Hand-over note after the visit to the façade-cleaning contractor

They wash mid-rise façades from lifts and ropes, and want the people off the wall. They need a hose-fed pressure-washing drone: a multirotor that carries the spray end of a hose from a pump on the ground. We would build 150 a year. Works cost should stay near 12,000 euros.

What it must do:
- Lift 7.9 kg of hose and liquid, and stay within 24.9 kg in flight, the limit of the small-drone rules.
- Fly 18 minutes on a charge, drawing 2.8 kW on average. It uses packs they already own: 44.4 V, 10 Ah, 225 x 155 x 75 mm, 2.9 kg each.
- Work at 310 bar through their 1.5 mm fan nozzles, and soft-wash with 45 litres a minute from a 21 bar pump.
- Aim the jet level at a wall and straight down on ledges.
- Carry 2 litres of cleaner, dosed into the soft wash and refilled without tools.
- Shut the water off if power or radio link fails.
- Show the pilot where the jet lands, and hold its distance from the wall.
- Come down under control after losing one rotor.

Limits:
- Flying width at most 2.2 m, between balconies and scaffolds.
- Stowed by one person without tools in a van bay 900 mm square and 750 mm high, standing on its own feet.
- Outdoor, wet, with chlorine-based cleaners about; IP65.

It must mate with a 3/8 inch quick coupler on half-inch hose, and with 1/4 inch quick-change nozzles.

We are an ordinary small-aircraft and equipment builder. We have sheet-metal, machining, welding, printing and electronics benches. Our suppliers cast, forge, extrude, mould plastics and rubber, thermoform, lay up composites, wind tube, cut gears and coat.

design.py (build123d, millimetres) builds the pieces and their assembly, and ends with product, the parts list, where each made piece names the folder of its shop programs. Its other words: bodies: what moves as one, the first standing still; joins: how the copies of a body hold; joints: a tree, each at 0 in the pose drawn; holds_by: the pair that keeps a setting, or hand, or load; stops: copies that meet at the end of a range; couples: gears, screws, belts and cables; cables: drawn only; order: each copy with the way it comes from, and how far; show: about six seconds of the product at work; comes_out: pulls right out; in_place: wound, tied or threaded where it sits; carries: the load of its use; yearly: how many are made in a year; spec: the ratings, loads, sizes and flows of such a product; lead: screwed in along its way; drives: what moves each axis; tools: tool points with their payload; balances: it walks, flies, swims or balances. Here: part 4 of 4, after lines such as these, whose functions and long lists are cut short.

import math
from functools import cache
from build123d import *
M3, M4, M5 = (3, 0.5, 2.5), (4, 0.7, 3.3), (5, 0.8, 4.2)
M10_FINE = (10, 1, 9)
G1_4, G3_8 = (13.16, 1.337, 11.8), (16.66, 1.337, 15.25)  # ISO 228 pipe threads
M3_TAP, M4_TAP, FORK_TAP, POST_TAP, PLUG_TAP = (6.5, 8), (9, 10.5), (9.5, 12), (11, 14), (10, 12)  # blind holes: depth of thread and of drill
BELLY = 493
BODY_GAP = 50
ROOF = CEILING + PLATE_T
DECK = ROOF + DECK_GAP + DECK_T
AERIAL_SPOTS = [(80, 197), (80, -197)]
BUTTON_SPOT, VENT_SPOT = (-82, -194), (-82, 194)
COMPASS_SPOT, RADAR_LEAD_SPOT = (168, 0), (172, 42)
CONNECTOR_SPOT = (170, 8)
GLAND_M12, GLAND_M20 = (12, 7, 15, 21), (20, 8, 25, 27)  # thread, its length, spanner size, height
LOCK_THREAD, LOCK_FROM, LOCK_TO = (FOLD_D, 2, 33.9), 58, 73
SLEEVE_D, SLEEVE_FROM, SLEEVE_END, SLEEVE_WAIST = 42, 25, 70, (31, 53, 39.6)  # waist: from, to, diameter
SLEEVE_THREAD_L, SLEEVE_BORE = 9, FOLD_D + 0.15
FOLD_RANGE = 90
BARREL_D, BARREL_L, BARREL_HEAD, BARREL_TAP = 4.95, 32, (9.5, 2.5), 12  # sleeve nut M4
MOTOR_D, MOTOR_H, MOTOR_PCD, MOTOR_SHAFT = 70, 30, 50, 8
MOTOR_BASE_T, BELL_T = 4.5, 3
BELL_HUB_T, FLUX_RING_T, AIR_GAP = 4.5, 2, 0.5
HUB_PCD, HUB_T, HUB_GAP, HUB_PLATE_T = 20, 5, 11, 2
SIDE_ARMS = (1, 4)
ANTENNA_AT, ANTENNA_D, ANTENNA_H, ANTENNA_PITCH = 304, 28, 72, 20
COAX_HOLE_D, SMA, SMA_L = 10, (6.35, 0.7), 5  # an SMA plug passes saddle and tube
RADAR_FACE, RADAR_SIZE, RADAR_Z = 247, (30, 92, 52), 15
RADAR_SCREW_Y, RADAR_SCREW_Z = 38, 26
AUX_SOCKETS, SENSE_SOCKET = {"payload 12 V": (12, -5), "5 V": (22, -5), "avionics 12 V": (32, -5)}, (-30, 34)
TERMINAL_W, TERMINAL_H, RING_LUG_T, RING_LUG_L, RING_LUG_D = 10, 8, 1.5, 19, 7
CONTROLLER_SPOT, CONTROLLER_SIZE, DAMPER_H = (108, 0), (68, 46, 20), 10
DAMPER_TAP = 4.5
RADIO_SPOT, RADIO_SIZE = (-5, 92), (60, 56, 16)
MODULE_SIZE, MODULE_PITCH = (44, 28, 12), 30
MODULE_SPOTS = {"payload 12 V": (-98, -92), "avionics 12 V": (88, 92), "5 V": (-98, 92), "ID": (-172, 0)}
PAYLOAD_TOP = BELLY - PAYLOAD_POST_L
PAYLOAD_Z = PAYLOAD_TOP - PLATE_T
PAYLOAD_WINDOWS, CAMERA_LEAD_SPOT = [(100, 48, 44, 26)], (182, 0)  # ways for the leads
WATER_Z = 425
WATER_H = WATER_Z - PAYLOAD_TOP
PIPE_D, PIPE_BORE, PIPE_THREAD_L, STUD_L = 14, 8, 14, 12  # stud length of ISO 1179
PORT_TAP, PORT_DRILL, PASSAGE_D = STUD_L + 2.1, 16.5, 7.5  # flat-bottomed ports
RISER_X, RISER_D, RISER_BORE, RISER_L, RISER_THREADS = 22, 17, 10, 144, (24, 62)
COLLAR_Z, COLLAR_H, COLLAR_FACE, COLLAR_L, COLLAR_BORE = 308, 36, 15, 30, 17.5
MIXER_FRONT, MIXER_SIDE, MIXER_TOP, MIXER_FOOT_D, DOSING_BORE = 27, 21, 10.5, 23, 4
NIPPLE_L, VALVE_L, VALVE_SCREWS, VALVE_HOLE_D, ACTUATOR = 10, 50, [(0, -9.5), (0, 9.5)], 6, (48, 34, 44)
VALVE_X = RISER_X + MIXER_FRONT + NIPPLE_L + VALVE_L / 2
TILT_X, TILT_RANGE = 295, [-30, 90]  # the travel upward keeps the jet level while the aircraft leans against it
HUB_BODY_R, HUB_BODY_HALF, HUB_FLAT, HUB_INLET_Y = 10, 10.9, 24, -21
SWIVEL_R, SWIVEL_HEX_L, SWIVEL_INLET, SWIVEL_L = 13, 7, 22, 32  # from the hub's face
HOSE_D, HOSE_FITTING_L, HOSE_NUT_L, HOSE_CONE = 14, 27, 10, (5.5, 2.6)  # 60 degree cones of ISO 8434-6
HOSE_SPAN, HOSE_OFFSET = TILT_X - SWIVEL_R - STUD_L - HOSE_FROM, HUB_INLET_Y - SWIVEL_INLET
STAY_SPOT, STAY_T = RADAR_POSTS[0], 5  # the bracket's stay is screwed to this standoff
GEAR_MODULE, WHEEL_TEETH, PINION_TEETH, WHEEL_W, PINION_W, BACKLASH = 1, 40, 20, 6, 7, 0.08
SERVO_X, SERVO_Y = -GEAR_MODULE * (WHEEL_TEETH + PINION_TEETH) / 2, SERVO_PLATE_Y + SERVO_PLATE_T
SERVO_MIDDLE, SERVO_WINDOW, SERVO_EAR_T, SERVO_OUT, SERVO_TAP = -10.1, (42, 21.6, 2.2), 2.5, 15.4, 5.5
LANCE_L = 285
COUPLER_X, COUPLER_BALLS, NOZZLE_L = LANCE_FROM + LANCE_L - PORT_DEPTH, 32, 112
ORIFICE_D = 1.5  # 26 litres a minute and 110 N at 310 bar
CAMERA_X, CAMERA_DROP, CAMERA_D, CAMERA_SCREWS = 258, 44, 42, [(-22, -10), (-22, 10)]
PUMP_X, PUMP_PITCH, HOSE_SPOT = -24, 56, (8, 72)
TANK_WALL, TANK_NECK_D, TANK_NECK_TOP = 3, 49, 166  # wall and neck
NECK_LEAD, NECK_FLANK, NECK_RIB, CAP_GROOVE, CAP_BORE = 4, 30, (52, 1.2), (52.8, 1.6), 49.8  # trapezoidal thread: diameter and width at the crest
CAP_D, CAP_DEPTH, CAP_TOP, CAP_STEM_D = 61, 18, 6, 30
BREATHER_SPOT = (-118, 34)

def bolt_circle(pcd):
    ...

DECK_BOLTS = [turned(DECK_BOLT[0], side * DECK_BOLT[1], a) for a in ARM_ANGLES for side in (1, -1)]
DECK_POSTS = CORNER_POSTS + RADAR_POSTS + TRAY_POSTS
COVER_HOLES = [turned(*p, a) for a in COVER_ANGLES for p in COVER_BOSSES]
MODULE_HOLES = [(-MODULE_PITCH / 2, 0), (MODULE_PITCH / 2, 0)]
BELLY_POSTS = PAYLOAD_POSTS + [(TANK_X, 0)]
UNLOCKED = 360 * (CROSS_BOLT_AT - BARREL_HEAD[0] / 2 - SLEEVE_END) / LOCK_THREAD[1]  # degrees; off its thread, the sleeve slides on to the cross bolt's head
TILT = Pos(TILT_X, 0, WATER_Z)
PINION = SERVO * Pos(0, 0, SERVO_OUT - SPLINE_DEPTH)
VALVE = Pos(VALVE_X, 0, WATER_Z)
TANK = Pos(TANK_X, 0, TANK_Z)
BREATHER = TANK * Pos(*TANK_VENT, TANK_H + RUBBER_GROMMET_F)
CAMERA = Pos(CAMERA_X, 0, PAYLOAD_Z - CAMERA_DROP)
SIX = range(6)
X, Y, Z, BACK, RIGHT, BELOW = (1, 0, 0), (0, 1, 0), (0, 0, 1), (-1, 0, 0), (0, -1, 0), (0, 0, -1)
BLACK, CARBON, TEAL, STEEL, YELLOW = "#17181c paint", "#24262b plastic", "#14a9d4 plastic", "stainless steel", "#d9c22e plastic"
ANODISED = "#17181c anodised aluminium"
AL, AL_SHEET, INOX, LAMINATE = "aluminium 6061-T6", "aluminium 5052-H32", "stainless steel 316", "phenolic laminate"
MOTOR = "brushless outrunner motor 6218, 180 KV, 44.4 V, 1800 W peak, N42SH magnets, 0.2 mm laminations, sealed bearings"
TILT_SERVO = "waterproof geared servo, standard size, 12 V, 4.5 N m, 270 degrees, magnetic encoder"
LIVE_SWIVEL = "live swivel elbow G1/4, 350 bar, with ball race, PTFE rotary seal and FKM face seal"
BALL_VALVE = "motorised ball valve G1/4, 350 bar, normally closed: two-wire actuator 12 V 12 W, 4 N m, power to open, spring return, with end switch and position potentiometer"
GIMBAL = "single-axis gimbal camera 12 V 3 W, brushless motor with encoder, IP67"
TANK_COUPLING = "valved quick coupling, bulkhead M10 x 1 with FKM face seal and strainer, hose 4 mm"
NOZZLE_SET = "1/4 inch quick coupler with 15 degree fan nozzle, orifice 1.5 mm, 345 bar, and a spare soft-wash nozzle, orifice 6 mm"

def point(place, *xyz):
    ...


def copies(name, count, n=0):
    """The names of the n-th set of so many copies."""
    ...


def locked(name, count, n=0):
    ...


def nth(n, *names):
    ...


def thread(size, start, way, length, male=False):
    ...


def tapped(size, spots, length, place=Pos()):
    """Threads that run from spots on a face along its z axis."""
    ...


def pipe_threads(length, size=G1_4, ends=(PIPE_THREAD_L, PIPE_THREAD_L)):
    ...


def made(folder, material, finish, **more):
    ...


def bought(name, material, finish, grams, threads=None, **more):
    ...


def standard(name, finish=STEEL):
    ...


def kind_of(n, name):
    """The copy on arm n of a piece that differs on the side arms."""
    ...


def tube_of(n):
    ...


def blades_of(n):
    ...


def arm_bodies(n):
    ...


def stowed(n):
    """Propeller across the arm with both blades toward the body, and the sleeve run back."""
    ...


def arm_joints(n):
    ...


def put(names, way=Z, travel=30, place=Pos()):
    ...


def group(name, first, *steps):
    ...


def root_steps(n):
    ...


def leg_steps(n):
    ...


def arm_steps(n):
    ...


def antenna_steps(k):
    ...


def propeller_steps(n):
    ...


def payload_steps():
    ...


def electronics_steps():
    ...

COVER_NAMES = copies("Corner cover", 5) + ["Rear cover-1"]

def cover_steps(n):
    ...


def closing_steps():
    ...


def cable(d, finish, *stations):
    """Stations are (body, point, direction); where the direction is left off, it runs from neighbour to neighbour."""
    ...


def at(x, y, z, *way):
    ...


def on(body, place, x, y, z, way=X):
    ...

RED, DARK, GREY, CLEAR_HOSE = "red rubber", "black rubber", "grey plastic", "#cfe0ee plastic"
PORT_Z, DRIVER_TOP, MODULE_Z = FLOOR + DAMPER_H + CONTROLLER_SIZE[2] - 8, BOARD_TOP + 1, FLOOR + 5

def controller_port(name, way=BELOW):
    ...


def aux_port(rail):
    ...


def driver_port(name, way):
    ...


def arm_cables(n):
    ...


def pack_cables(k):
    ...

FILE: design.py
def body_cables():
    (x12, y12), (x_av, y_av), (x5, y5), (x_id, _) = MODULE_SPOTS.values()
    half, radio_x, (lead_x, lead_y), (socket_x, socket_y) = MODULE_SIZE[0] / 2, RADIO_SPOT[0] + RADIO_SIZE[0] / 2, RADAR_LEAD_SPOT, CONNECTOR_SPOT
    return [cable(3, RED, aux_port("payload 12 V"), at(-6, -10, 532), at(-30, -48, 522), at(-56, -78, 510), at(x12 + half, y12 + 6, MODULE_Z, BACK)),
            cable(3, RED, aux_port("5 V"), at(2, 8, 531), at(-28, 48, 524), at(-50, 80, 512), at(x5 + half, y5 - 6, MODULE_Z, BACK)),
            cable(3, RED, aux_port("avionics 12 V"), at(27, 20, 526, Y), at(38, 64, 512), at(x_av - half, y_av, MODULE_Z, X)),
            cable(2, GREY, at(*SENSE_SOCKET, DRIVER_TOP, Z), at(-10, 10, 534), at(66, -4, 530, X), controller_port("sense")),
            cable(3, RED, at(x12 + half, y12 - 6, MODULE_Z, X), at(-48, -93, 520, X), driver_port("supply", BELOW)),
            cable(2.5, RED, at(x5 + half, y5 + 6, MODULE_Z, X), at(-40, 94, 518), at(40, 58, 522), at(70, 14, 529), controller_port("5 V")),
            cable(2.5, RED, at(x_av + 12, y_av - MODULE_SIZE[1] / 2, MODULE_Z, RIGHT), at(114, 44, 514), at(124, 24, 529), controller_port("12 V")),
            cable(2.5, GREY, driver_port("controller", Z), at(40, -66, 522), at(120, -26, 529), controller_port("payload")),
            cable(2, GREY, at(x_id, -MODULE_SIZE[1] / 2, MODULE_Z, RIGHT), at(-120, -50, 512), at(-60, -56, 520, X), at(40, -55, 527, X), at(80, -12, 533), controller_port("remote ID")),
            cable(3, GREY, at(radio_x, 85, MODULE_Z, X), at(70, 60, 518), at(84, 16, 531), controller_port("radio")),
            cable(2, DARK, at(radio_x, 108, MODULE_Z, X), at(55, 130, 510), at(76, 176, 520), at(*AERIAL_SPOTS[0], ROOF - 8, Z)),
            cable(2, DARK, at(radio_x, 72, MODULE_Z, X), at(68, 40, 503, RIGHT), at(68, -70, 505, RIGHT), at(72, -172, 520), at(*AERIAL_SPOTS[1], ROOF - 8, Z)),
            cable(2, GREY, at(*BUTTON_SPOT, ROOF - 16, BELOW), at(-70, -165, 520), at(-50, -112, 526), at(50, -70, 534), at(120, -14, 536), controller_port("button")),
            cable(2.5, GREY, at(*COMPASS_SPOT, DECK, BELOW), at(150, -4, 532, BACK), controller_port("compass")),
            cable(4, DARK, at(RADAR_FACE + 12, RADAR_SIZE[1] / 2, DECK + RADAR_Z, Y), at(232, 76, 572, BACK), at(lead_x + 14, lead_y + 16, 590), at(lead_x, lead_y, DECK + GLAND_M12[3], BELOW),
                  at(lead_x, lead_y, DECK - GLAND_M12[1], BELOW), at(152, 22, 531), controller_port("radar")),
            # from the payload socket: loads, signals, and the camera's screened video lead
            cable(5, DARK, driver_port("loads", Z), at(54, -86, 524), at(120, -46, 538), at(156, -14, 530), at(socket_x + 3, socket_y - 3, BELLY + 12, BELOW)),
            cable(3, GREY, driver_port("signals", Z), at(10, -80, 526), at(116, -42, 541), at(150, -12, 526), at(socket_x - 4, socket_y - 2, BELLY + 12, BELOW)),
            cable(3, GREY, at(radio_x, 97, MODULE_Z, X), at(66, 84, 514), at(110, 60, 512), at(156, 24, 522), at(socket_x, socket_y + 4, BELLY + 12, BELOW))]


def payload_cables():
    x, y = CONNECTOR_SPOT
    tail = BELLY - 32
    return [cable(3, DARK, at(x + 3, y - 3, tail, BELOW), at(196, 2, 432), at(TILT_X + SERVO_X - 30.3, SERVO_Y - 22, WATER_Z, X)),
            cable(3, DARK, at(x - 3, y - 3, tail, BELOW), at(148, 3, 446, BACK), at(VALVE_X + ACTUATOR[0] / 2, 0, 452, BACK)),
            cable(4, DARK, at(x + 3, y + 3, tail, BELOW), at(*CAMERA_LEAD_SPOT, 405, BELOW), at(*CAMERA_LEAD_SPOT, 355, BELOW), at(206, 0, 334, X), at(231, 0, 352), at(CAMERA_X - 24, 0, PAYLOAD_Z - 18, Z)),
            cable(3, DARK, at(x - 3, y + 3, tail, BELOW), at(135, 38, 418), at(100, 48, 401), at(40, 24, 384), at(PUMP_X + 14.5, 20, PAYLOAD_Z - 20, BACK)),
            # hoses: tank to pump, PA12 pressure tube from pump to check valve, and the tank's breather; an ear clip on each barb is left undrawn
            cable(6, CLEAR_HOSE, on("tank", TANK, 0, 0, -24, BELOW), at(-70, 0, 128, X), at(-4, 0, 205, Z), at(PUMP_X + 9, -14, PAYLOAD_Z - 54, Z)),
            cable(6, DARK, at(PUMP_X - 9, -14, PAYLOAD_Z - 54, BELOW), at(-28, 18, 322, Y), at(*HOSE_SPOT, PAYLOAD_Z, Z), at(RISER_X, MIXER_SIDE + 28, WATER_Z, RIGHT)),
            cable(8, DARK, on("tank", BREATHER, 0, 0, 24, Z), at(*BREATHER_SPOT, PAYLOAD_Z - 3, Z), at(*BREATHER_SPOT, PAYLOAD_TOP + 6, Z))]


def spun(turns):
    """Neighbouring rotors turn opposite ways."""
    return {f"rotor {n + 1}": 360 * turns * (1 if n % 2 else -1) for n in SIX}


product = {
    "name": "Hose-fed pressure washing hexacopter drone",
    "yearly": 150,
    "pieces": {
        "Lower plate": made("lower_plate", LAMINATE, "#35363a plastic"),
        "Upper plate": made("upper_plate", LAMINATE, CARBON),
        "Deck gasket": made("deck_gasket", "foam", "black rubber"),
        "Deck": made("deck", AL_SHEET, "#bfe3f2 paint"),
        "Corner cover": made("corner_cover", "ASA", TEAL),
        "Rear cover": made("rear_cover", "ASA", TEAL),
        "Cover gasket": made("cover_gasket", "foam", "black rubber"),
        "Root block": made("root_block", AL, ANODISED),
        "Root seal": made("root_seal", "foam", "black rubber"),
        "Lead seal": made("lead_seal", "rubber EPDM", "black rubber"),
        "Side lead seal": made("side_lead_seal", "rubber EPDM", "black rubber"),
        "Fold fork": made("fold_fork", AL, ANODISED),
        "Fold socket": made("fold_socket", AL, ANODISED, threads=[thread(LOCK_THREAD, (LOCK_FROM, 0, 0), X, LOCK_TO - LOCK_FROM, True)]),
        "Lock sleeve": made("lock_sleeve", AL, ANODISED, threads=[thread(LOCK_THREAD, (SLEEVE_END, 0, 0), BACK, SLEEVE_THREAD_L)]),
        "Motor mount": made("motor_mount", AL, ANODISED),
        "Pod gasket": made("pod_gasket", "foam", "black rubber"),
        "Pod cover": made("pod_cover", "PA6-GF30", "black plastic"),
        "Lens gasket": made("lens_gasket", "silicone", "black rubber"),
        "Light board": made("light_board", "FR4", "white plastic"),
        "Lens": made("lens", "PC", "#6ff5d8 plastic"),
        "Propeller hub": made("propeller_hub", AL, ANODISED),
        "Hub plate": made("hub_plate", AL, ANODISED),
        "Blade bush": made("blade_bush", INOX, STEEL),
        "Propeller blade CW": made("blade_cw", "PA6-GF30", "#3c3d44 plastic"),
        "Propeller blade CCW": made("blade_ccw", "PA6-GF30", "#3c3d44 plastic"),
        "Leg socket": made("leg_socket", AL, ANODISED),
        "Foot": made("foot", "rubber EPDM", "black rubber"),
        "Antenna saddle": made("antenna_saddle", "PA12", "black plastic"),
        "Saddle cap": made("saddle_cap", "PA12", "black plastic"),
        "Battery tray": made("battery_tray", AL_SHEET, BLACK),
        "Tray pad": made("battery_pad", "foam", "black rubber"),
        "Radar bracket": made("radar_bracket", "ASA", TEAL),
        "Power board": made("power_board", "FR4", "black plastic"),
        "Payload board": made("payload_board", "FR4", "green plastic"),
        "Payload plate": made("payload_plate", LAMINATE, "#35363a plastic"),
        "Payload post": made("payload_post", AL, "aluminium"),
        "Brace pad": made("brace_pad", AL, BLACK),
        "Brace strut": made("brace_strut", AL, BLACK),
        "Brace collar": made("brace_collar", AL, BLACK),
        "Riser": made("riser", INOX, STEEL, threads=pipe_threads(RISER_L, G3_8, RISER_THREADS)),
        "Lance": made("lance", INOX, BLACK, threads=pipe_threads(LANCE_L)),
        "Mixing block": made("mixing_block", INOX, STEEL, threads=[thread(G3_8, (0, 0, -WATER_H), Z, PORT_TAP), thread(G1_4, (MIXER_FRONT, 0, 0), BACK, PORT_TAP)]),
        "Tilt wheel": made("tilt_wheel", "aluminium 7075-T6", ANODISED),
        "Lance hub": made("lance_hub", INOX, STEEL, threads=[thread(G1_4, (HUB_FLAT, 0, 0), BACK, PORT_TAP)]),
        "Servo bracket": made("servo_bracket", AL, ANODISED),
        "Tank": made("tank", "HDPE", "#f1f0ec plastic"),
        "Tank cap": made("tank_cap", "HDPE", "black plastic"),
        "Tank post": made("tank_post", AL, ANODISED),
        "Cap seal": made("cap_seal", "rubber EPDM", "black rubber"),

        **{f"{name}, thread lock": standard(size, "blackened steel") for name, size in {
            "Arm bolt": "ISO7380 M4x10", "Pod bolt": "ISO7380 M4x10", "Valve screw": "ISO7380 M4x12", "Wheel screw": "ISO7380 M4x8", "Pinion screw": "ISO7380 M3x8",
            "Lower screw": "ISO7380 M4x8", "Upper screw": "ISO7380 M4x8", "Deck screw": "ISO7380 M4x12", "Block screw": "ISO7380 M4x10",
            "Tray screw": "ISO7380 M4x16", "Post screw": "ISO7380 M5x12", "Pod screw": "ISO7380 M3x8", "Module screw": "ISO7380 M3x8",
            "Unit screw": "ISO7380 M3x8", "Damper screw": "ISO7380 M3x6", "Blade screw": "ISO7380 M5x18", "Fork screw": "ISO4762 M4x16", "Set screw": "ISO4026 M3x6",
            "Motor screw": "ISO4762 M4x6", "Pinch screw": "ISO4762 M3x12", "Hub screw": "ISO4762 M3x22", "Servo screw": "ISO4762 M3x10"}.items()},
        **{f"{name}, nylon patch": standard(size) for name, size in {
            "Radar screw": "ISO7380 M4x10", "Lens screw": "ISO7380 M3x10", "Antenna screw": "ISO7380 M3x10", "Bracket screw": "ISO4762 M4x16",
            "Payload screw": "ISO7380 M5x12", "Brace screw": "ISO7380 M5x16", "Stay screw": "ISO4762 M4x16", "Terminal screw": "ISO7380 M5x8"}.items()},
        **{name: standard(size) for name, size in {
            "Leg bolt": "ISO7380 M4x35", "Deck bolt": "ISO7380 M4x12", "Board screw": "ISO7380 M3x16",
            "Cover screw": "TAPPING 2.9x9.5", "Saddle screw": "TAPPING 2.9x13", "Tank screw": "TAPPING 4.2x16",
            "Leg nut": "ISO10511 M4", "Deck nut": "ISO10511 M4", "Board nut": "ISO10511 M3",
            "Tank bolt": "ISO7380 M4x40", "Tank nut": "ISO10511 M4"}.items()},
        **{name: bought("large washer ISO 7093 M4, 12 x 1, stainless", INOX, STEEL, 0.8) for name in ("Valve washer", "Wheel washer")},
        "Deck O-ring": {"bought": "ORING 8x3", "material": "rubber EPDM"},
        "Sleeve O-ring": {"bought": "ORING 33.5x1.5", "material": "rubber EPDM"},
        "Lens washer": {"bought": "NYLON M3"},
        "Friction washer": bought("PTFE washer 8.2 x 17 x 0.5", "PTFE", "white plastic", 0.2),
        "Thrust washer": bought("hard stainless shim washer 8.2 x 17 x 0.5", "stainless spring steel 301", STEEL, 0.7),
        "Disc spring": bought("stainless disc spring DIN 2093 C, 16 x 8.2 x 0.4", "stainless spring steel 301", STEEL, 0.47, flexible=True),
        "Hinge bush": bought("wrapped composite bush 6 x 8 x 6", "bronze, PTFE lined", "bronze", 1),
        "Hinge pin": bought("hardened stainless dowel pin 6 h6 x 28", "hardened stainless steel 420", STEEL, 6.1),
        **{name: bought("stainless sleeve nut M4, smooth barrel 5 x 32, head 9.5", INOX, STEEL, 4.6, [thread(M4, (0, 0, -BARREL_L), Z, BARREL_TAP)]) for name in ("Arm nut", "Pod nut")},
        "Light lead seal": bought("silicone single-wire seal for a 7 mm bore and a 2 mm lead", "silicone", "black rubber", 0.3),
        "Standoff": bought("hexagon standoff M4 x 50, female-female, anodised aluminium", "aluminium", BLACK, 5, [thread(M4, (0, 0, 0), Z, 12), thread(M4, (0, 0, BODY_GAP), BELOW, 12)]),
        "Leg standoff": bought("male-female hexagon standoff M4 x 50 + 10, anodised 7075 aluminium", "aluminium", BLACK, 5.8, [thread(M4, (0, 0, 0), BELOW, 10, True), thread(M4, (0, 0, BODY_GAP), BELOW, 12)]),
        **{name: bought("aluminium round spacer M4 x 2.5, plain, outside 8, anodised", "aluminium", BLACK, 0.25) for name in ("Deck spacer", "Tray spacer")},
        "Servo spacer": bought("aluminium round spacer M3 x 15, plain, outside 6, anodised", "aluminium", BLACK, 0.8),
        "Board spacer": bought("nylon spacer M3 x 4, plain, outside 6", "PA6", "white plastic", 0.1),
        "Aerial nut": bought("SMA bulkhead nut 1/4-36", INOX, STEEL, 0.4, [thread(SMA, (0, 0, 0), Z, 1.8)]),
        "Panel nut": bought("panel nut M12 x 1, hexagon 14", INOX, STEEL, 1, [thread((12, 1), (0, 0, 0), Z, 2)]),
        "Outlet nut": bought("panel nut M10 x 1, hexagon 14", "PVDF", "white plastic", 0.5, [thread(M10_FINE, (0, 0, 0), Z, 3)]),
        "Socket nut": bought("panel nut M20 x 1", "PA6", "black plastic", 1, [thread((20, 1), (0, 0, 0), Z, 4)]),
        "Back nut": bought("pipe back nut G3/8", INOX, STEEL, 6.5, [thread(G3_8, (0, 0, 0), Z, 5)]),
        "Power gland": bought("cable gland M20 x 1.5, insert for two 6 mm leads, nylon, IP68", "PA6", "black plastic", 13, [thread((20, 1.5), (0, 0, 0), BELOW, GLAND_M20[1], True)]),
        "Power gland nut": bought("gland locknut M20 x 1.5, nylon", "PA6", "black plastic", 2, [thread((20, 1.5), (0, 0, 0), Z, 6)]),
        "Cable gland": bought("cable gland M12 x 1.5, closed on a 4 mm lead, nylon, IP68", "PA6", "black plastic", 4, [thread((12, 1.5), (0, 0, 0), BELOW, GLAND_M12[1], True)]),
        "Cable gland nut": bought("gland locknut M12 x 1.5, nylon", "PA6", "black plastic", 1, [thread((12, 1.5), (0, 0, 0), Z, 5)]),
        **{name: bought("rubber grommet for a 12 mm hole, 12 x 8, 3 mm panel", "rubber", "black rubber", 1.03, flexible=True) for name in ("Tank grommet", "Plate grommet")},
        "Arm tube": bought("roll-wrapped carbon fibre tube 30 x 26 with an insulating glass ply outside, cut to 357, cross-drilled", "carbon fibre", CARBON, 97),
        "Side arm tube": bought("roll-wrapped carbon fibre tube 30 x 26 with an insulating glass ply outside, cut to 357, cross-drilled, with lead hole", "carbon fibre", CARBON, 97),
        "Leg tube": bought("roll-wrapped carbon fibre tube 25 x 22 with an insulating glass ply outside, cut to 490, cross-drilled", "carbon fibre", CARBON, 84),

        "Motor base": bought(MOTOR, "aluminium", BLACK, 45, tapped(M4, bolt_circle(MOTOR_PCD), -MOTOR_BASE_T)),
        "Motor stator": bought(MOTOR, "electrical steel", "steel", 125),
        "Motor winding": bought(MOTOR, "copper", "copper", 65),
        "Motor bearing outer ring": bought(MOTOR, "stainless steel", STEEL, 5),
        "Motor bearing inner ring": bought(MOTOR, "stainless steel", STEEL, 2.2),
        "Motor shaft": bought(MOTOR, "hardened stainless steel", STEEL, 16),
        "Motor bell": bought(MOTOR, "aluminium", BLACK, 25, tapped(M3, bolt_circle(HUB_PCD), BELL_HUB_T, Pos(0, 0, -MOTOR_H))),
        "Motor flux ring": bought(MOTOR, "mild steel", BLACK, 72),
        "Motor rotor magnets": bought(MOTOR, "neodymium", "chrome", 34),
        "Speed controller": bought("potted sensorless brushless speed controller (ESC), 12S 50 V, 80 A, with current limit and a 12 V 0.5 A auxiliary output", "aluminium", "dark grey plastic", 45),
        "Battery": bought("cased lithium polymer battery 12S, 44.4 V 10 Ah, with protection board (BMS) and thermistor", "PC", "#1c1f26 plastic", 2900),
        "Front strap": bought("webbing cinch strap 36 wide with cam buckle, yellow", "fabric", "#b9b23a plastic", 18),
        "Rear strap": bought("webbing cinch strap 36 wide with cam buckle, black", "fabric", "black plastic", 18),
        "Anti-spark socket": bought("AS150U anti-spark connector pair, 140 A", "PA6", YELLOW, 16),
        "Anti-spark plug": bought("AS150U anti-spark connector pair, 140 A", "PA6", YELLOW, 14),
        "Pack fuse": bought("bolt-down MIDI fuse 125 A, 58 V, in a covered holder with two M5 studs", "PA6", "black plastic", 32, tapped(M3, MODULE_HOLES, 6.5)),
        "XT60 socket": bought("XT60 board socket, 60 A", "PA6", YELLOW, 3.5),
        "XT60 plug": bought("XT60 cable plug, 60 A", "PA6", YELLOW, 3.5),
        "Arm fuse": bought("surface-mounted board fuse 60 A, 75 V", "FR4", "white plastic", 1),
        "Pack terminal": bought("solder-in board screw terminal M5, tinned brass, 160 A", "brass", "tin", 6, [thread(M5, (0, 0, TERMINAL_H), BELOW, TERMINAL_H - 0.5)]),
        "Ring lug": bought("crimp ring lug M5 for 8 AWG, tinned copper, with heat-shrink sleeve", "copper", "tin", 3.5),
        "Flight controller": bought("flight controller 5 V 3 W with IMU, barometer and dual GNSS receiver, on a carrier with 16 sockets", "aluminium", "#d9701e paint", 90),
        "Damper": bought("rubber buffer mount 8 x 10 M3, two tapped holes", "rubber", "black rubber", 1.5, [thread(M3, (0, 0, 0), Z, DAMPER_TAP), thread(M3, (0, 0, DAMPER_H), BELOW, DAMPER_TAP)]),
        "Radio unit": bought("radio control and video air unit 12 V 5 W, with two aerial sockets", "aluminium", BLACK, 75, tapped(M3, MODULE_HOLES, 6.5)),
        "Regulator 12 V": bought("potted step-down regulator 60 V to 12 V 8 A, fused", "aluminium", "aluminium", 35, tapped(M3, MODULE_HOLES, 6.5)),
        "Regulator 5 V": bought("potted step-down regulator 60 V to 5 V 5 A, fused", "aluminium", "aluminium", 35, tapped(M3, MODULE_HOLES, 6.5)),
        "Remote ID module": bought("remote identification module 5 V 0.5 W", "PA6", "black plastic", 18, tapped(M3, MODULE_HOLES, 6.5)),
        "Compass": bought("potted compass module 5 V", "ASA", "black plastic", 20),
        "GNSS antenna": bought("helical multiband GNSS antenna 28 x 72, IP67", "ASA", "#24262e plastic", 28,
                               tapped(M3, [(s * ANTENNA_PITCH / 2, 0) for s in (-1, 1)], 7) + [thread(SMA, (0, 0, 0), BELOW, SMA_L + 1, True)]),
        "Antenna plug": bought("SMA crimp plug for 2.5 mm coaxial cable", "brass", "gold", 2.5, [thread(SMA, (0, 0, 0), BELOW, SMA_L)]),
        "Radio aerial": bought("2.4 GHz stub aerial on an SMA bulkhead", "TPE", "black plastic", 9, [thread(SMA, (0, 0, 0), BELOW, 8, True)]),
        "Arming button": bought("sealed push button M12, IP67, arming and motor stop", "PA6", "black plastic", 8, [thread((12, 1), (0, 0, 0), BELOW, 16, True)]),
        "Pressure vent": bought("membrane pressure vent M12, IP68", "PA6", "black plastic", 3, [thread((12, 1), (0, 0, 0), BELOW, 7, True)]),
        "Radar": bought("77 GHz distance radar 12 V 2 W, IP67", "PBT", "black plastic", 110,
                        [thread(M4, (0, s * RADAR_SCREW_Y, RADAR_SCREW_Z - RADAR_Z), X, 9) for s in (-1, 1)]),
        "Payload socket": bought("sealed circular panel socket M20, 19 poles, 5 A, IP68", "PA6", "black plastic", 12,
                                 [thread((20, 1), (0, 0, 0), Z, 12, True), thread((18, 1), (0, 0, -3), BELOW, 9, True)]),
        "Payload plug": bought("sealed circular cable plug, 19 poles, 5 A, IP68", "PA6", "black plastic", 16, [thread((18, 1), (0, 0, -4), BELOW, 8)]),

        "Inlet plug": bought("3/8 inch quick-coupler plug, G3/8 female, 345 bar", INOX, STEEL, 47, [thread(G3_8, (0, 0, 0), BELOW, PORT_TAP)]),
        "Check valve": bought("injection check valve M10 x 1 with FKM face seal, union for 6 x 4 tube, 350 bar", INOX, STEEL, 26, [thread(M10_FINE, (0, 0, 0), BELOW, 8, True)]),
        "Tank outlet": bought(TANK_COUPLING, "PVDF", "white plastic", 3, [thread(M10_FINE, (0, 0, 0), BELOW, 8, True)]),
        "Hose coupler": bought(TANK_COUPLING, "PVDF", "white plastic", 2),
        **{name: bought("open quick coupling with a barbed 8 mm stem, hose 4 mm", "acetal (POM)", "black plastic", 1.5) for name in ("Breather nipple", "Breather coupler")},
        "Lance sealing ring": bought("soft copper sealing ring 8 x 11.5 x 1", "copper", "copper", 0.45),
        "Riser sealing ring": bought("soft copper sealing ring 10 x 14 x 1", "copper", "copper", 0.64),
        "Double nipple": bought("adjustable double nipple G1/4, ISO 1179 studs with FKM seals, 400 bar", INOX, STEEL, 38,
                                [thread(G1_4, (0, 0, 0), BELOW, STUD_L, True), thread(G1_4, (0, 0, NIPPLE_L), Z, STUD_L, True)]),
        "Water hose": bought("pressure hose assembly DN8, compact two-wire braid, 350 bar, bend radius 55, two crimped stainless G1/4 swivel nuts", "rubber NBR", "black rubber", 115,
                             [thread(G1_4, (-HOSE_NUT_L, 0, 0), X, STUD_L), thread(G1_4, (HOSE_SPAN + HOSE_NUT_L, HOSE_OFFSET, 0), BACK, STUD_L)]),
        "Swivel body": bought(LIVE_SWIVEL, INOX, STEEL, 92, [thread(G1_4, (SWIVEL_R, 0, SWIVEL_INLET), X, STUD_L, True)]),
        "Swivel spindle": bought(LIVE_SWIVEL, INOX, STEEL, 28, [thread(G1_4, (0, 0, 0), BELOW, STUD_L, True)]),
        "Tilt bush": bought("flanged plain bush 12 x 14 x 9, flange 20, plastic", "filled pa6 with solid lubricant", "dark grey plastic", 0.77),
        "Tilt pinion": bought("servo spur gear, module 1, 20 teeth, 25T spline, hardened stainless", "hardened stainless steel 420", STEEL, 15),
        "Lance buffer": bought("rubber U-channel for a 2.5 mm edge, 70 Shore A, cut to 16", "rubber EPDM", "black rubber", 1.2),
        "Valve body": bought(BALL_VALVE, INOX, "dark grey paint", 290, [thread(G1_4, (-VALVE_L / 2, 0, 0), X, PORT_TAP), thread(G1_4, (VALVE_L / 2, 0, 0), X, STUD_L, True),
                                                                        *tapped(M4, VALVE_SCREWS, M4_TAP[1], Pos(0, 0, -WATER_H))]),
        "Valve ball": bought(BALL_VALVE, INOX, STEEL, 13),
        "Tilt servo case": bought(TILT_SERVO, "aluminium", BLACK, 76),
        "Tilt servo output": bought(TILT_SERVO, "stainless steel", STEEL, 2, [thread(M3, (0, 0, SERVO_OUT), BELOW, SERVO_TAP)]),
        "Nozzle coupler": bought(NOZZLE_SET, INOX, STEEL, 62, [thread(G1_4, (0, 0, 0), X, PORT_TAP)]),
        "Nozzle": bought(NOZZLE_SET, INOX, STEEL, 75),
        "Camera yoke": bought(GIMBAL, "PA6", "black plastic", 55, tapped(M3, CAMERA_SCREWS, -7)),
        "Camera head": bought(GIMBAL, "PA6", "black plastic", 35),
        "Dosing pump": bought("piston metering pump 12 V 30 W, 300 ml/min, 25 bar, with relief valve", "PVDF", "black plastic", 190, tapped(M3, [(0, s * PUMP_PITCH / 2) for s in (-1, 1)], -6)),
    },
    "bodies": {
        "frame": ["Lower plate-1"],
        **{name: members for n in SIX for name, members in arm_bodies(n).items()},
        "lance": nth(0, "Lance hub", "Swivel spindle", "Tilt wheel", "Wheel washer", "Lance", "Nozzle coupler", "Nozzle") + locked("Wheel screw", 1) + copies("Lance sealing ring", 2),
        "pinion": nth(0, "Tilt servo output", "Tilt pinion") + locked("Pinion screw", 1),
        "valve ball": ["Valve ball-1"],
        "camera": ["Camera head-1"],
        "tank": nth(0, "Tank", "Tank outlet", "Hose coupler", "Outlet nut", "Tank grommet", "Breather nipple", "Breather coupler"),
    },
    "joins": [
        *[[seal, f"Root block-{n + 1}", "glue"] for n in SIX for seal in copies("Root seal", 2, n)],  # self-adhesive
        *[[gasket, COVER_NAMES[n], "glue"] for n in SIX for gasket in copies("Cover gasket", 2, n)],  # self-adhesive
        *[[bush, f"Fold socket-{n + 1}", "press"] for n in SIX for bush in copies("Hinge bush", 2, n)],  # sold oversize for an H7 seat
        *[[tube_of(n), f"Fold socket-{n + 1}", "glue"] for n in SIX],  # epoxy
        *[[tube_of(n), f"Motor mount-{n + 1}", "clamp"] for n in SIX],
        *[[kind_of(n, "Lead seal"), f"Root block-{n + 1}", "press"] for n in SIX],
        *[[*nth(n, "Light lead seal", "Motor mount"), "press"] for n in SIX],
        *[[spacer, "Upper plate-1", "glue"] for spacer in copies("Deck spacer", len(DECK_POSTS + DECK_BOLTS))],  # epoxy: they stay put when the deck is lifted
        *[[spacer, f"Battery tray-{k + 1}", "glue"] for k in (0, 1) for spacer in copies("Tray spacer", 4, k)],
        *[[*nth(n, "Speed controller", "Motor mount"), "glue"] for n in SIX],  # heat-conducting adhesive
        *[[tube_of(n), f"Antenna saddle-{k + 1}", "clamp"] for k, n in enumerate(SIDE_ARMS)],
        *[[*nth(n, "Leg tube", "Foot"), "glue"] for n in range(4)],  # cyanoacrylate
        *[[*nth(k, "Brace strut", "Brace pad"), "weld"] for k in (0, 1)],  # TIG
        *[[strut, "Brace collar-1", "weld"] for strut in copies("Brace strut", 2)],
        *[[*nth(k, "Tray pad", "Battery tray"), "glue"] for k in (0, 1)],
        *[[*nth(k, strap, "Battery"), "tie"] for k in (0, 1) for strap in ("Front strap", "Rear strap")],  # each runs round pack and tray
        *[[socket, "Power board-1", "solder"] for socket in copies("XT60 socket", 6) + copies("Arm fuse", 6) + copies("Pack terminal", 4)],
        *[[*nth(n, "XT60 plug", "XT60 socket"), "press"] for n in SIX],  # sprung contacts, parted by hand
        ["Tank grommet-1", "Tank-1", "snap"],
        *[[grommet, "Payload plate-1", "snap"] for grommet in copies("Plate grommet", 2)],
        ["Compass-1", "Deck-1", "glue"],  # acrylic foam tape
        *[[bush, "Servo bracket-1", "press"] for bush in copies("Tilt bush", 2)],  # sold oversize for an H7 seat
        ["Lance buffer-1", "Payload plate-1", "glue"],  # cyanoacrylate
        ["Breather nipple-1", "Tank grommet-1", "snap"],
        [f"Standoff-{DECK_POSTS.index(STAY_SPOT) + 1}", "Lower plate-1", "glue"],  # epoxy: it stays put and tight while the payload is off
    ],
    "joints": [
        *[joint for n in SIX for joint in arm_joints(n)],
        {"name": "lance tilt", "type": "hinge", "on": "frame", "moves": "lance", "at": point(TILT), "axis": Y, "range": TILT_RANGE},
        {"name": "tilt pinion", "type": "hinge", "on": "frame", "moves": "pinion", "at": point(PINION), "axis": Y},
        {"name": "water valve", "type": "hinge", "on": "frame", "moves": "valve ball", "at": point(VALVE), "axis": Z, "range": [0, 90]},  # drawn open; without power it shuts
        {"name": "camera tilt", "type": "hinge", "on": "frame", "moves": "camera", "at": point(CAMERA), "axis": Y, "range": TILT_RANGE},
        {"name": "tank neck", "type": "screw", "on": "frame", "moves": "tank", "at": point(TANK, 0, 0, TANK_NECK_TOP), "axis": Z, "pitch": NECK_LEAD,
         "range": [-360 * CAP_DEPTH / NECK_LEAD, 0], "comes_out": True, "holds_by": ["Cap seal-1", "Tank-1"]},  # for filling; the two couplers are unlatched first
    ],

    "stops": [
        *[{"joint": f"lock {n + 1}", "at": end, "between": nth(n, "Lock sleeve", other)} for n in SIX for end, other in ((0, "Fold fork"), (UNLOCKED, "Arm nut"))],
        *[{"joint": f"arm fold {n + 1}", "at": end, "between": nth(n, "Fold socket", "Fold fork")} for n in SIX for end in (0, FOLD_RANGE)],
        *[{"joint": f"blade fold {n + 1}{side}", "at": end, "between": [name, f"Propeller hub-{n + 1}"]} for n in SIX for side, name in zip("ab", blades_of(n)) for end in (-90, 90)],
        {"joint": "lance tilt", "at": TILT_RANGE[1], "between": ["Lance hub-1", "Lance buffer-1"]},
    ],
    "couples": [{"follows": "tilt pinion", "drive": "lance tilt", "ratio": -WHEEL_TEETH / PINION_TEETH, "between": ["Tilt pinion-1", "Tilt wheel-1"]}],
    "drives": [
        *[{"joint": f"rotor {n + 1}", "by": nth(n, "Motor stator", "Motor rotor magnets"), "rated": 1.4, "peak": 2.8, "speed": 33000, "brake": False} for n in SIX],
        {"joint": "lance tilt", "by": ["Tilt servo case-1", "Tilt servo output-1"], "rated": 2.8, "peak": 8.5, "speed": 60, "brake": False},  # 1.5 and 4.5 N m, geared 2 : 1 at 95 %
        {"joint": "water valve", "by": ["Valve body-1", "Valve ball-1"], "rated": 2, "peak": 4, "speed": 45, "brake": False},
        {"joint": "camera tilt", "by": ["Camera yoke-1", "Camera head-1"], "rated": 0.02, "peak": 0.05, "speed": 90, "brake": False},
    ],
    "tools": [{"on": "Inlet plug-1", "at": [RISER_X, 0, COLLAR_Z - COLLAR_H / 2 - 38], "payload_kg": 7.9}],  # hanging hose and liquid; the 24.9 kg flying limit leaves 5.6 of it
    "balances": True,
    # Rails
    #   44.4 V: two 12S 10 Ah packs in parallel, 55 to 85 A in hover and 220 A briefly; 8 AWG pairs, anti-spark plugs, a 125 A fuse in each plus lead, ring lugs on
    #     160 A terminals of the power board. Each of its three XT30 outlets has a fuse, and each arm one of 60 A, so that a short in an arm spares the pack fuses.
    #   12 V 8 A, payload only: regulator on the first XT30, to the payload board.
    #   5 V 5 A: regulator on the second XT30, to the flight controller.
    #   12 V, avionics only (0.6 A): regulator on the third XT30, to the flight controller's carrier, and from there to radio unit and radar.
    # Loads
    #   Rotor motors: three 12 AWG phase leads from the 80 A controller in each pod, which has a 12 AWG pair (37 A peak) from an XT60 and a
    #     throttle lead from the flight controller. Its auxiliary output feeds the pod's light.
    #   Tilt servo (3 A, fuse 4), pump (2.5 A, fuse 4), valve (1 A, fuse 2), camera (0.3 A, fuse 1): payload board, connector in the belly, a lead each.
    #     Its 19 poles: 8 for these loads, 2 tilt commands, 3 for the valve's potentiometer, 5 for the camera's video, which goes straight to the radio unit.
    #   The valve is open only while its output is on; its spring shuts it on a stop, a lost link, a blown fuse or a cut lead.
    #   Radar, compass, GNSS antennas, current sensor, radio unit, remote ID: a lead each to a socket of its own on the flight controller.
    #   Arming button: two cores to the flight controller's safety input, which cuts all motor and payload outputs. The two plugs isolate the aircraft.
    "cables": [*[lead for n in SIX for lead in arm_cables(n)], *pack_cables(0), *pack_cables(1), *body_cables(), *payload_cables()],
    "order": [
        {"put": ["Lower plate-1"]},
        *[step for n in SIX for step in root_steps(n)],
        *electronics_steps(),
        *[step for n in SIX for step in cover_steps(n)], put(copies("Cover screw", len(COVER_HOLES)), BELOW),
        *[step for n in range(4) for step in leg_steps(n)],
        put(copies("Payload post", 6) + ["Tank post-1"], BELOW), put(locked("Post screw", len(BELLY_POSTS)), Z, 70),
        *[step for n in SIX for step in arm_steps(n)],
        *antenna_steps(0), *antenna_steps(1),
        *closing_steps(),
        *payload_steps(),
        *[step for n in SIX for step in propeller_steps(n)],
        group("tank", "Tank-1", put(["Tank outlet-1", "Hose coupler-1"], BELOW), put("Outlet nut-1", Z, 170), put("Tank grommet-1"),
              put(["Breather nipple-1", "Breather coupler-1"])),
        {**put("@tank", BELOW, 20), "lead": NECK_LEAD, "at": point(TANK)},
        put(copies("Battery", 2)),
        {"put": copies("Front strap", 2) + copies("Rear strap", 2), "in_place": "tied"},
        *[put(nth(k, "Anti-spark socket", "Anti-spark plug")) for k in (0, 1)],
    ],
    "show": [
        {"move": {**spun(2), "water valve": 90}, "seconds": 1, "steady": True},
        {"move": {**spun(5), "water valve": 0, "lance tilt": 55, "camera tilt": 55}, "light": True, "seconds": 1.5, "steady": True},
        {"move": {**spun(8), "lance tilt": -25, "camera tilt": -25}, "seconds": 1.5, "steady": True},
        {"move": {"water valve": 90, "lance tilt": 0, "camera tilt": 0, **{joint: value + spun(9).get(joint, 0) for n in SIX for joint, value in stowed(n).items()}}, "seconds": 1.2},
        {"move": {f"arm fold {n + 1}": FOLD_RANGE for n in SIX}, "seconds": 1.5},
    ],
    "carries": [{"on": ["Inlet plug-1"], "newtons": 80}, {"on": ["Tank-1"], "newtons": 26}],
    "spec": {
        "grams": 17000,
        "volts": 44.4, "watts": 2800, "run_hours": 0.3, "ip": 65, "use": "outdoor, wet", "rpm": 3800,
        "loads": [{"on": "Nozzle-1", "newtons": 110, "way": BACK}, {"on": "Lance hub-1", "newtons": 110, "way": Z, "at": point(TILT)},  # the jet level, and straight down
                  *[{"in": f"{name}-1", "bar": 310} for name in ("Riser", "Mixing block", "Lance hub", "Lance")]],
        "flows": [{"of": "water", "bar": 310, "in": [RISER_X, 0, COLLAR_Z - COLLAR_H / 2 - 36], "out": [COUPLER_X + NOZZLE_L - 3, 0, WATER_Z],
                   "open": {"water valve": 0}, "shut": {"water valve": 90}, "bore": ORIFICE_D}],
    },
}
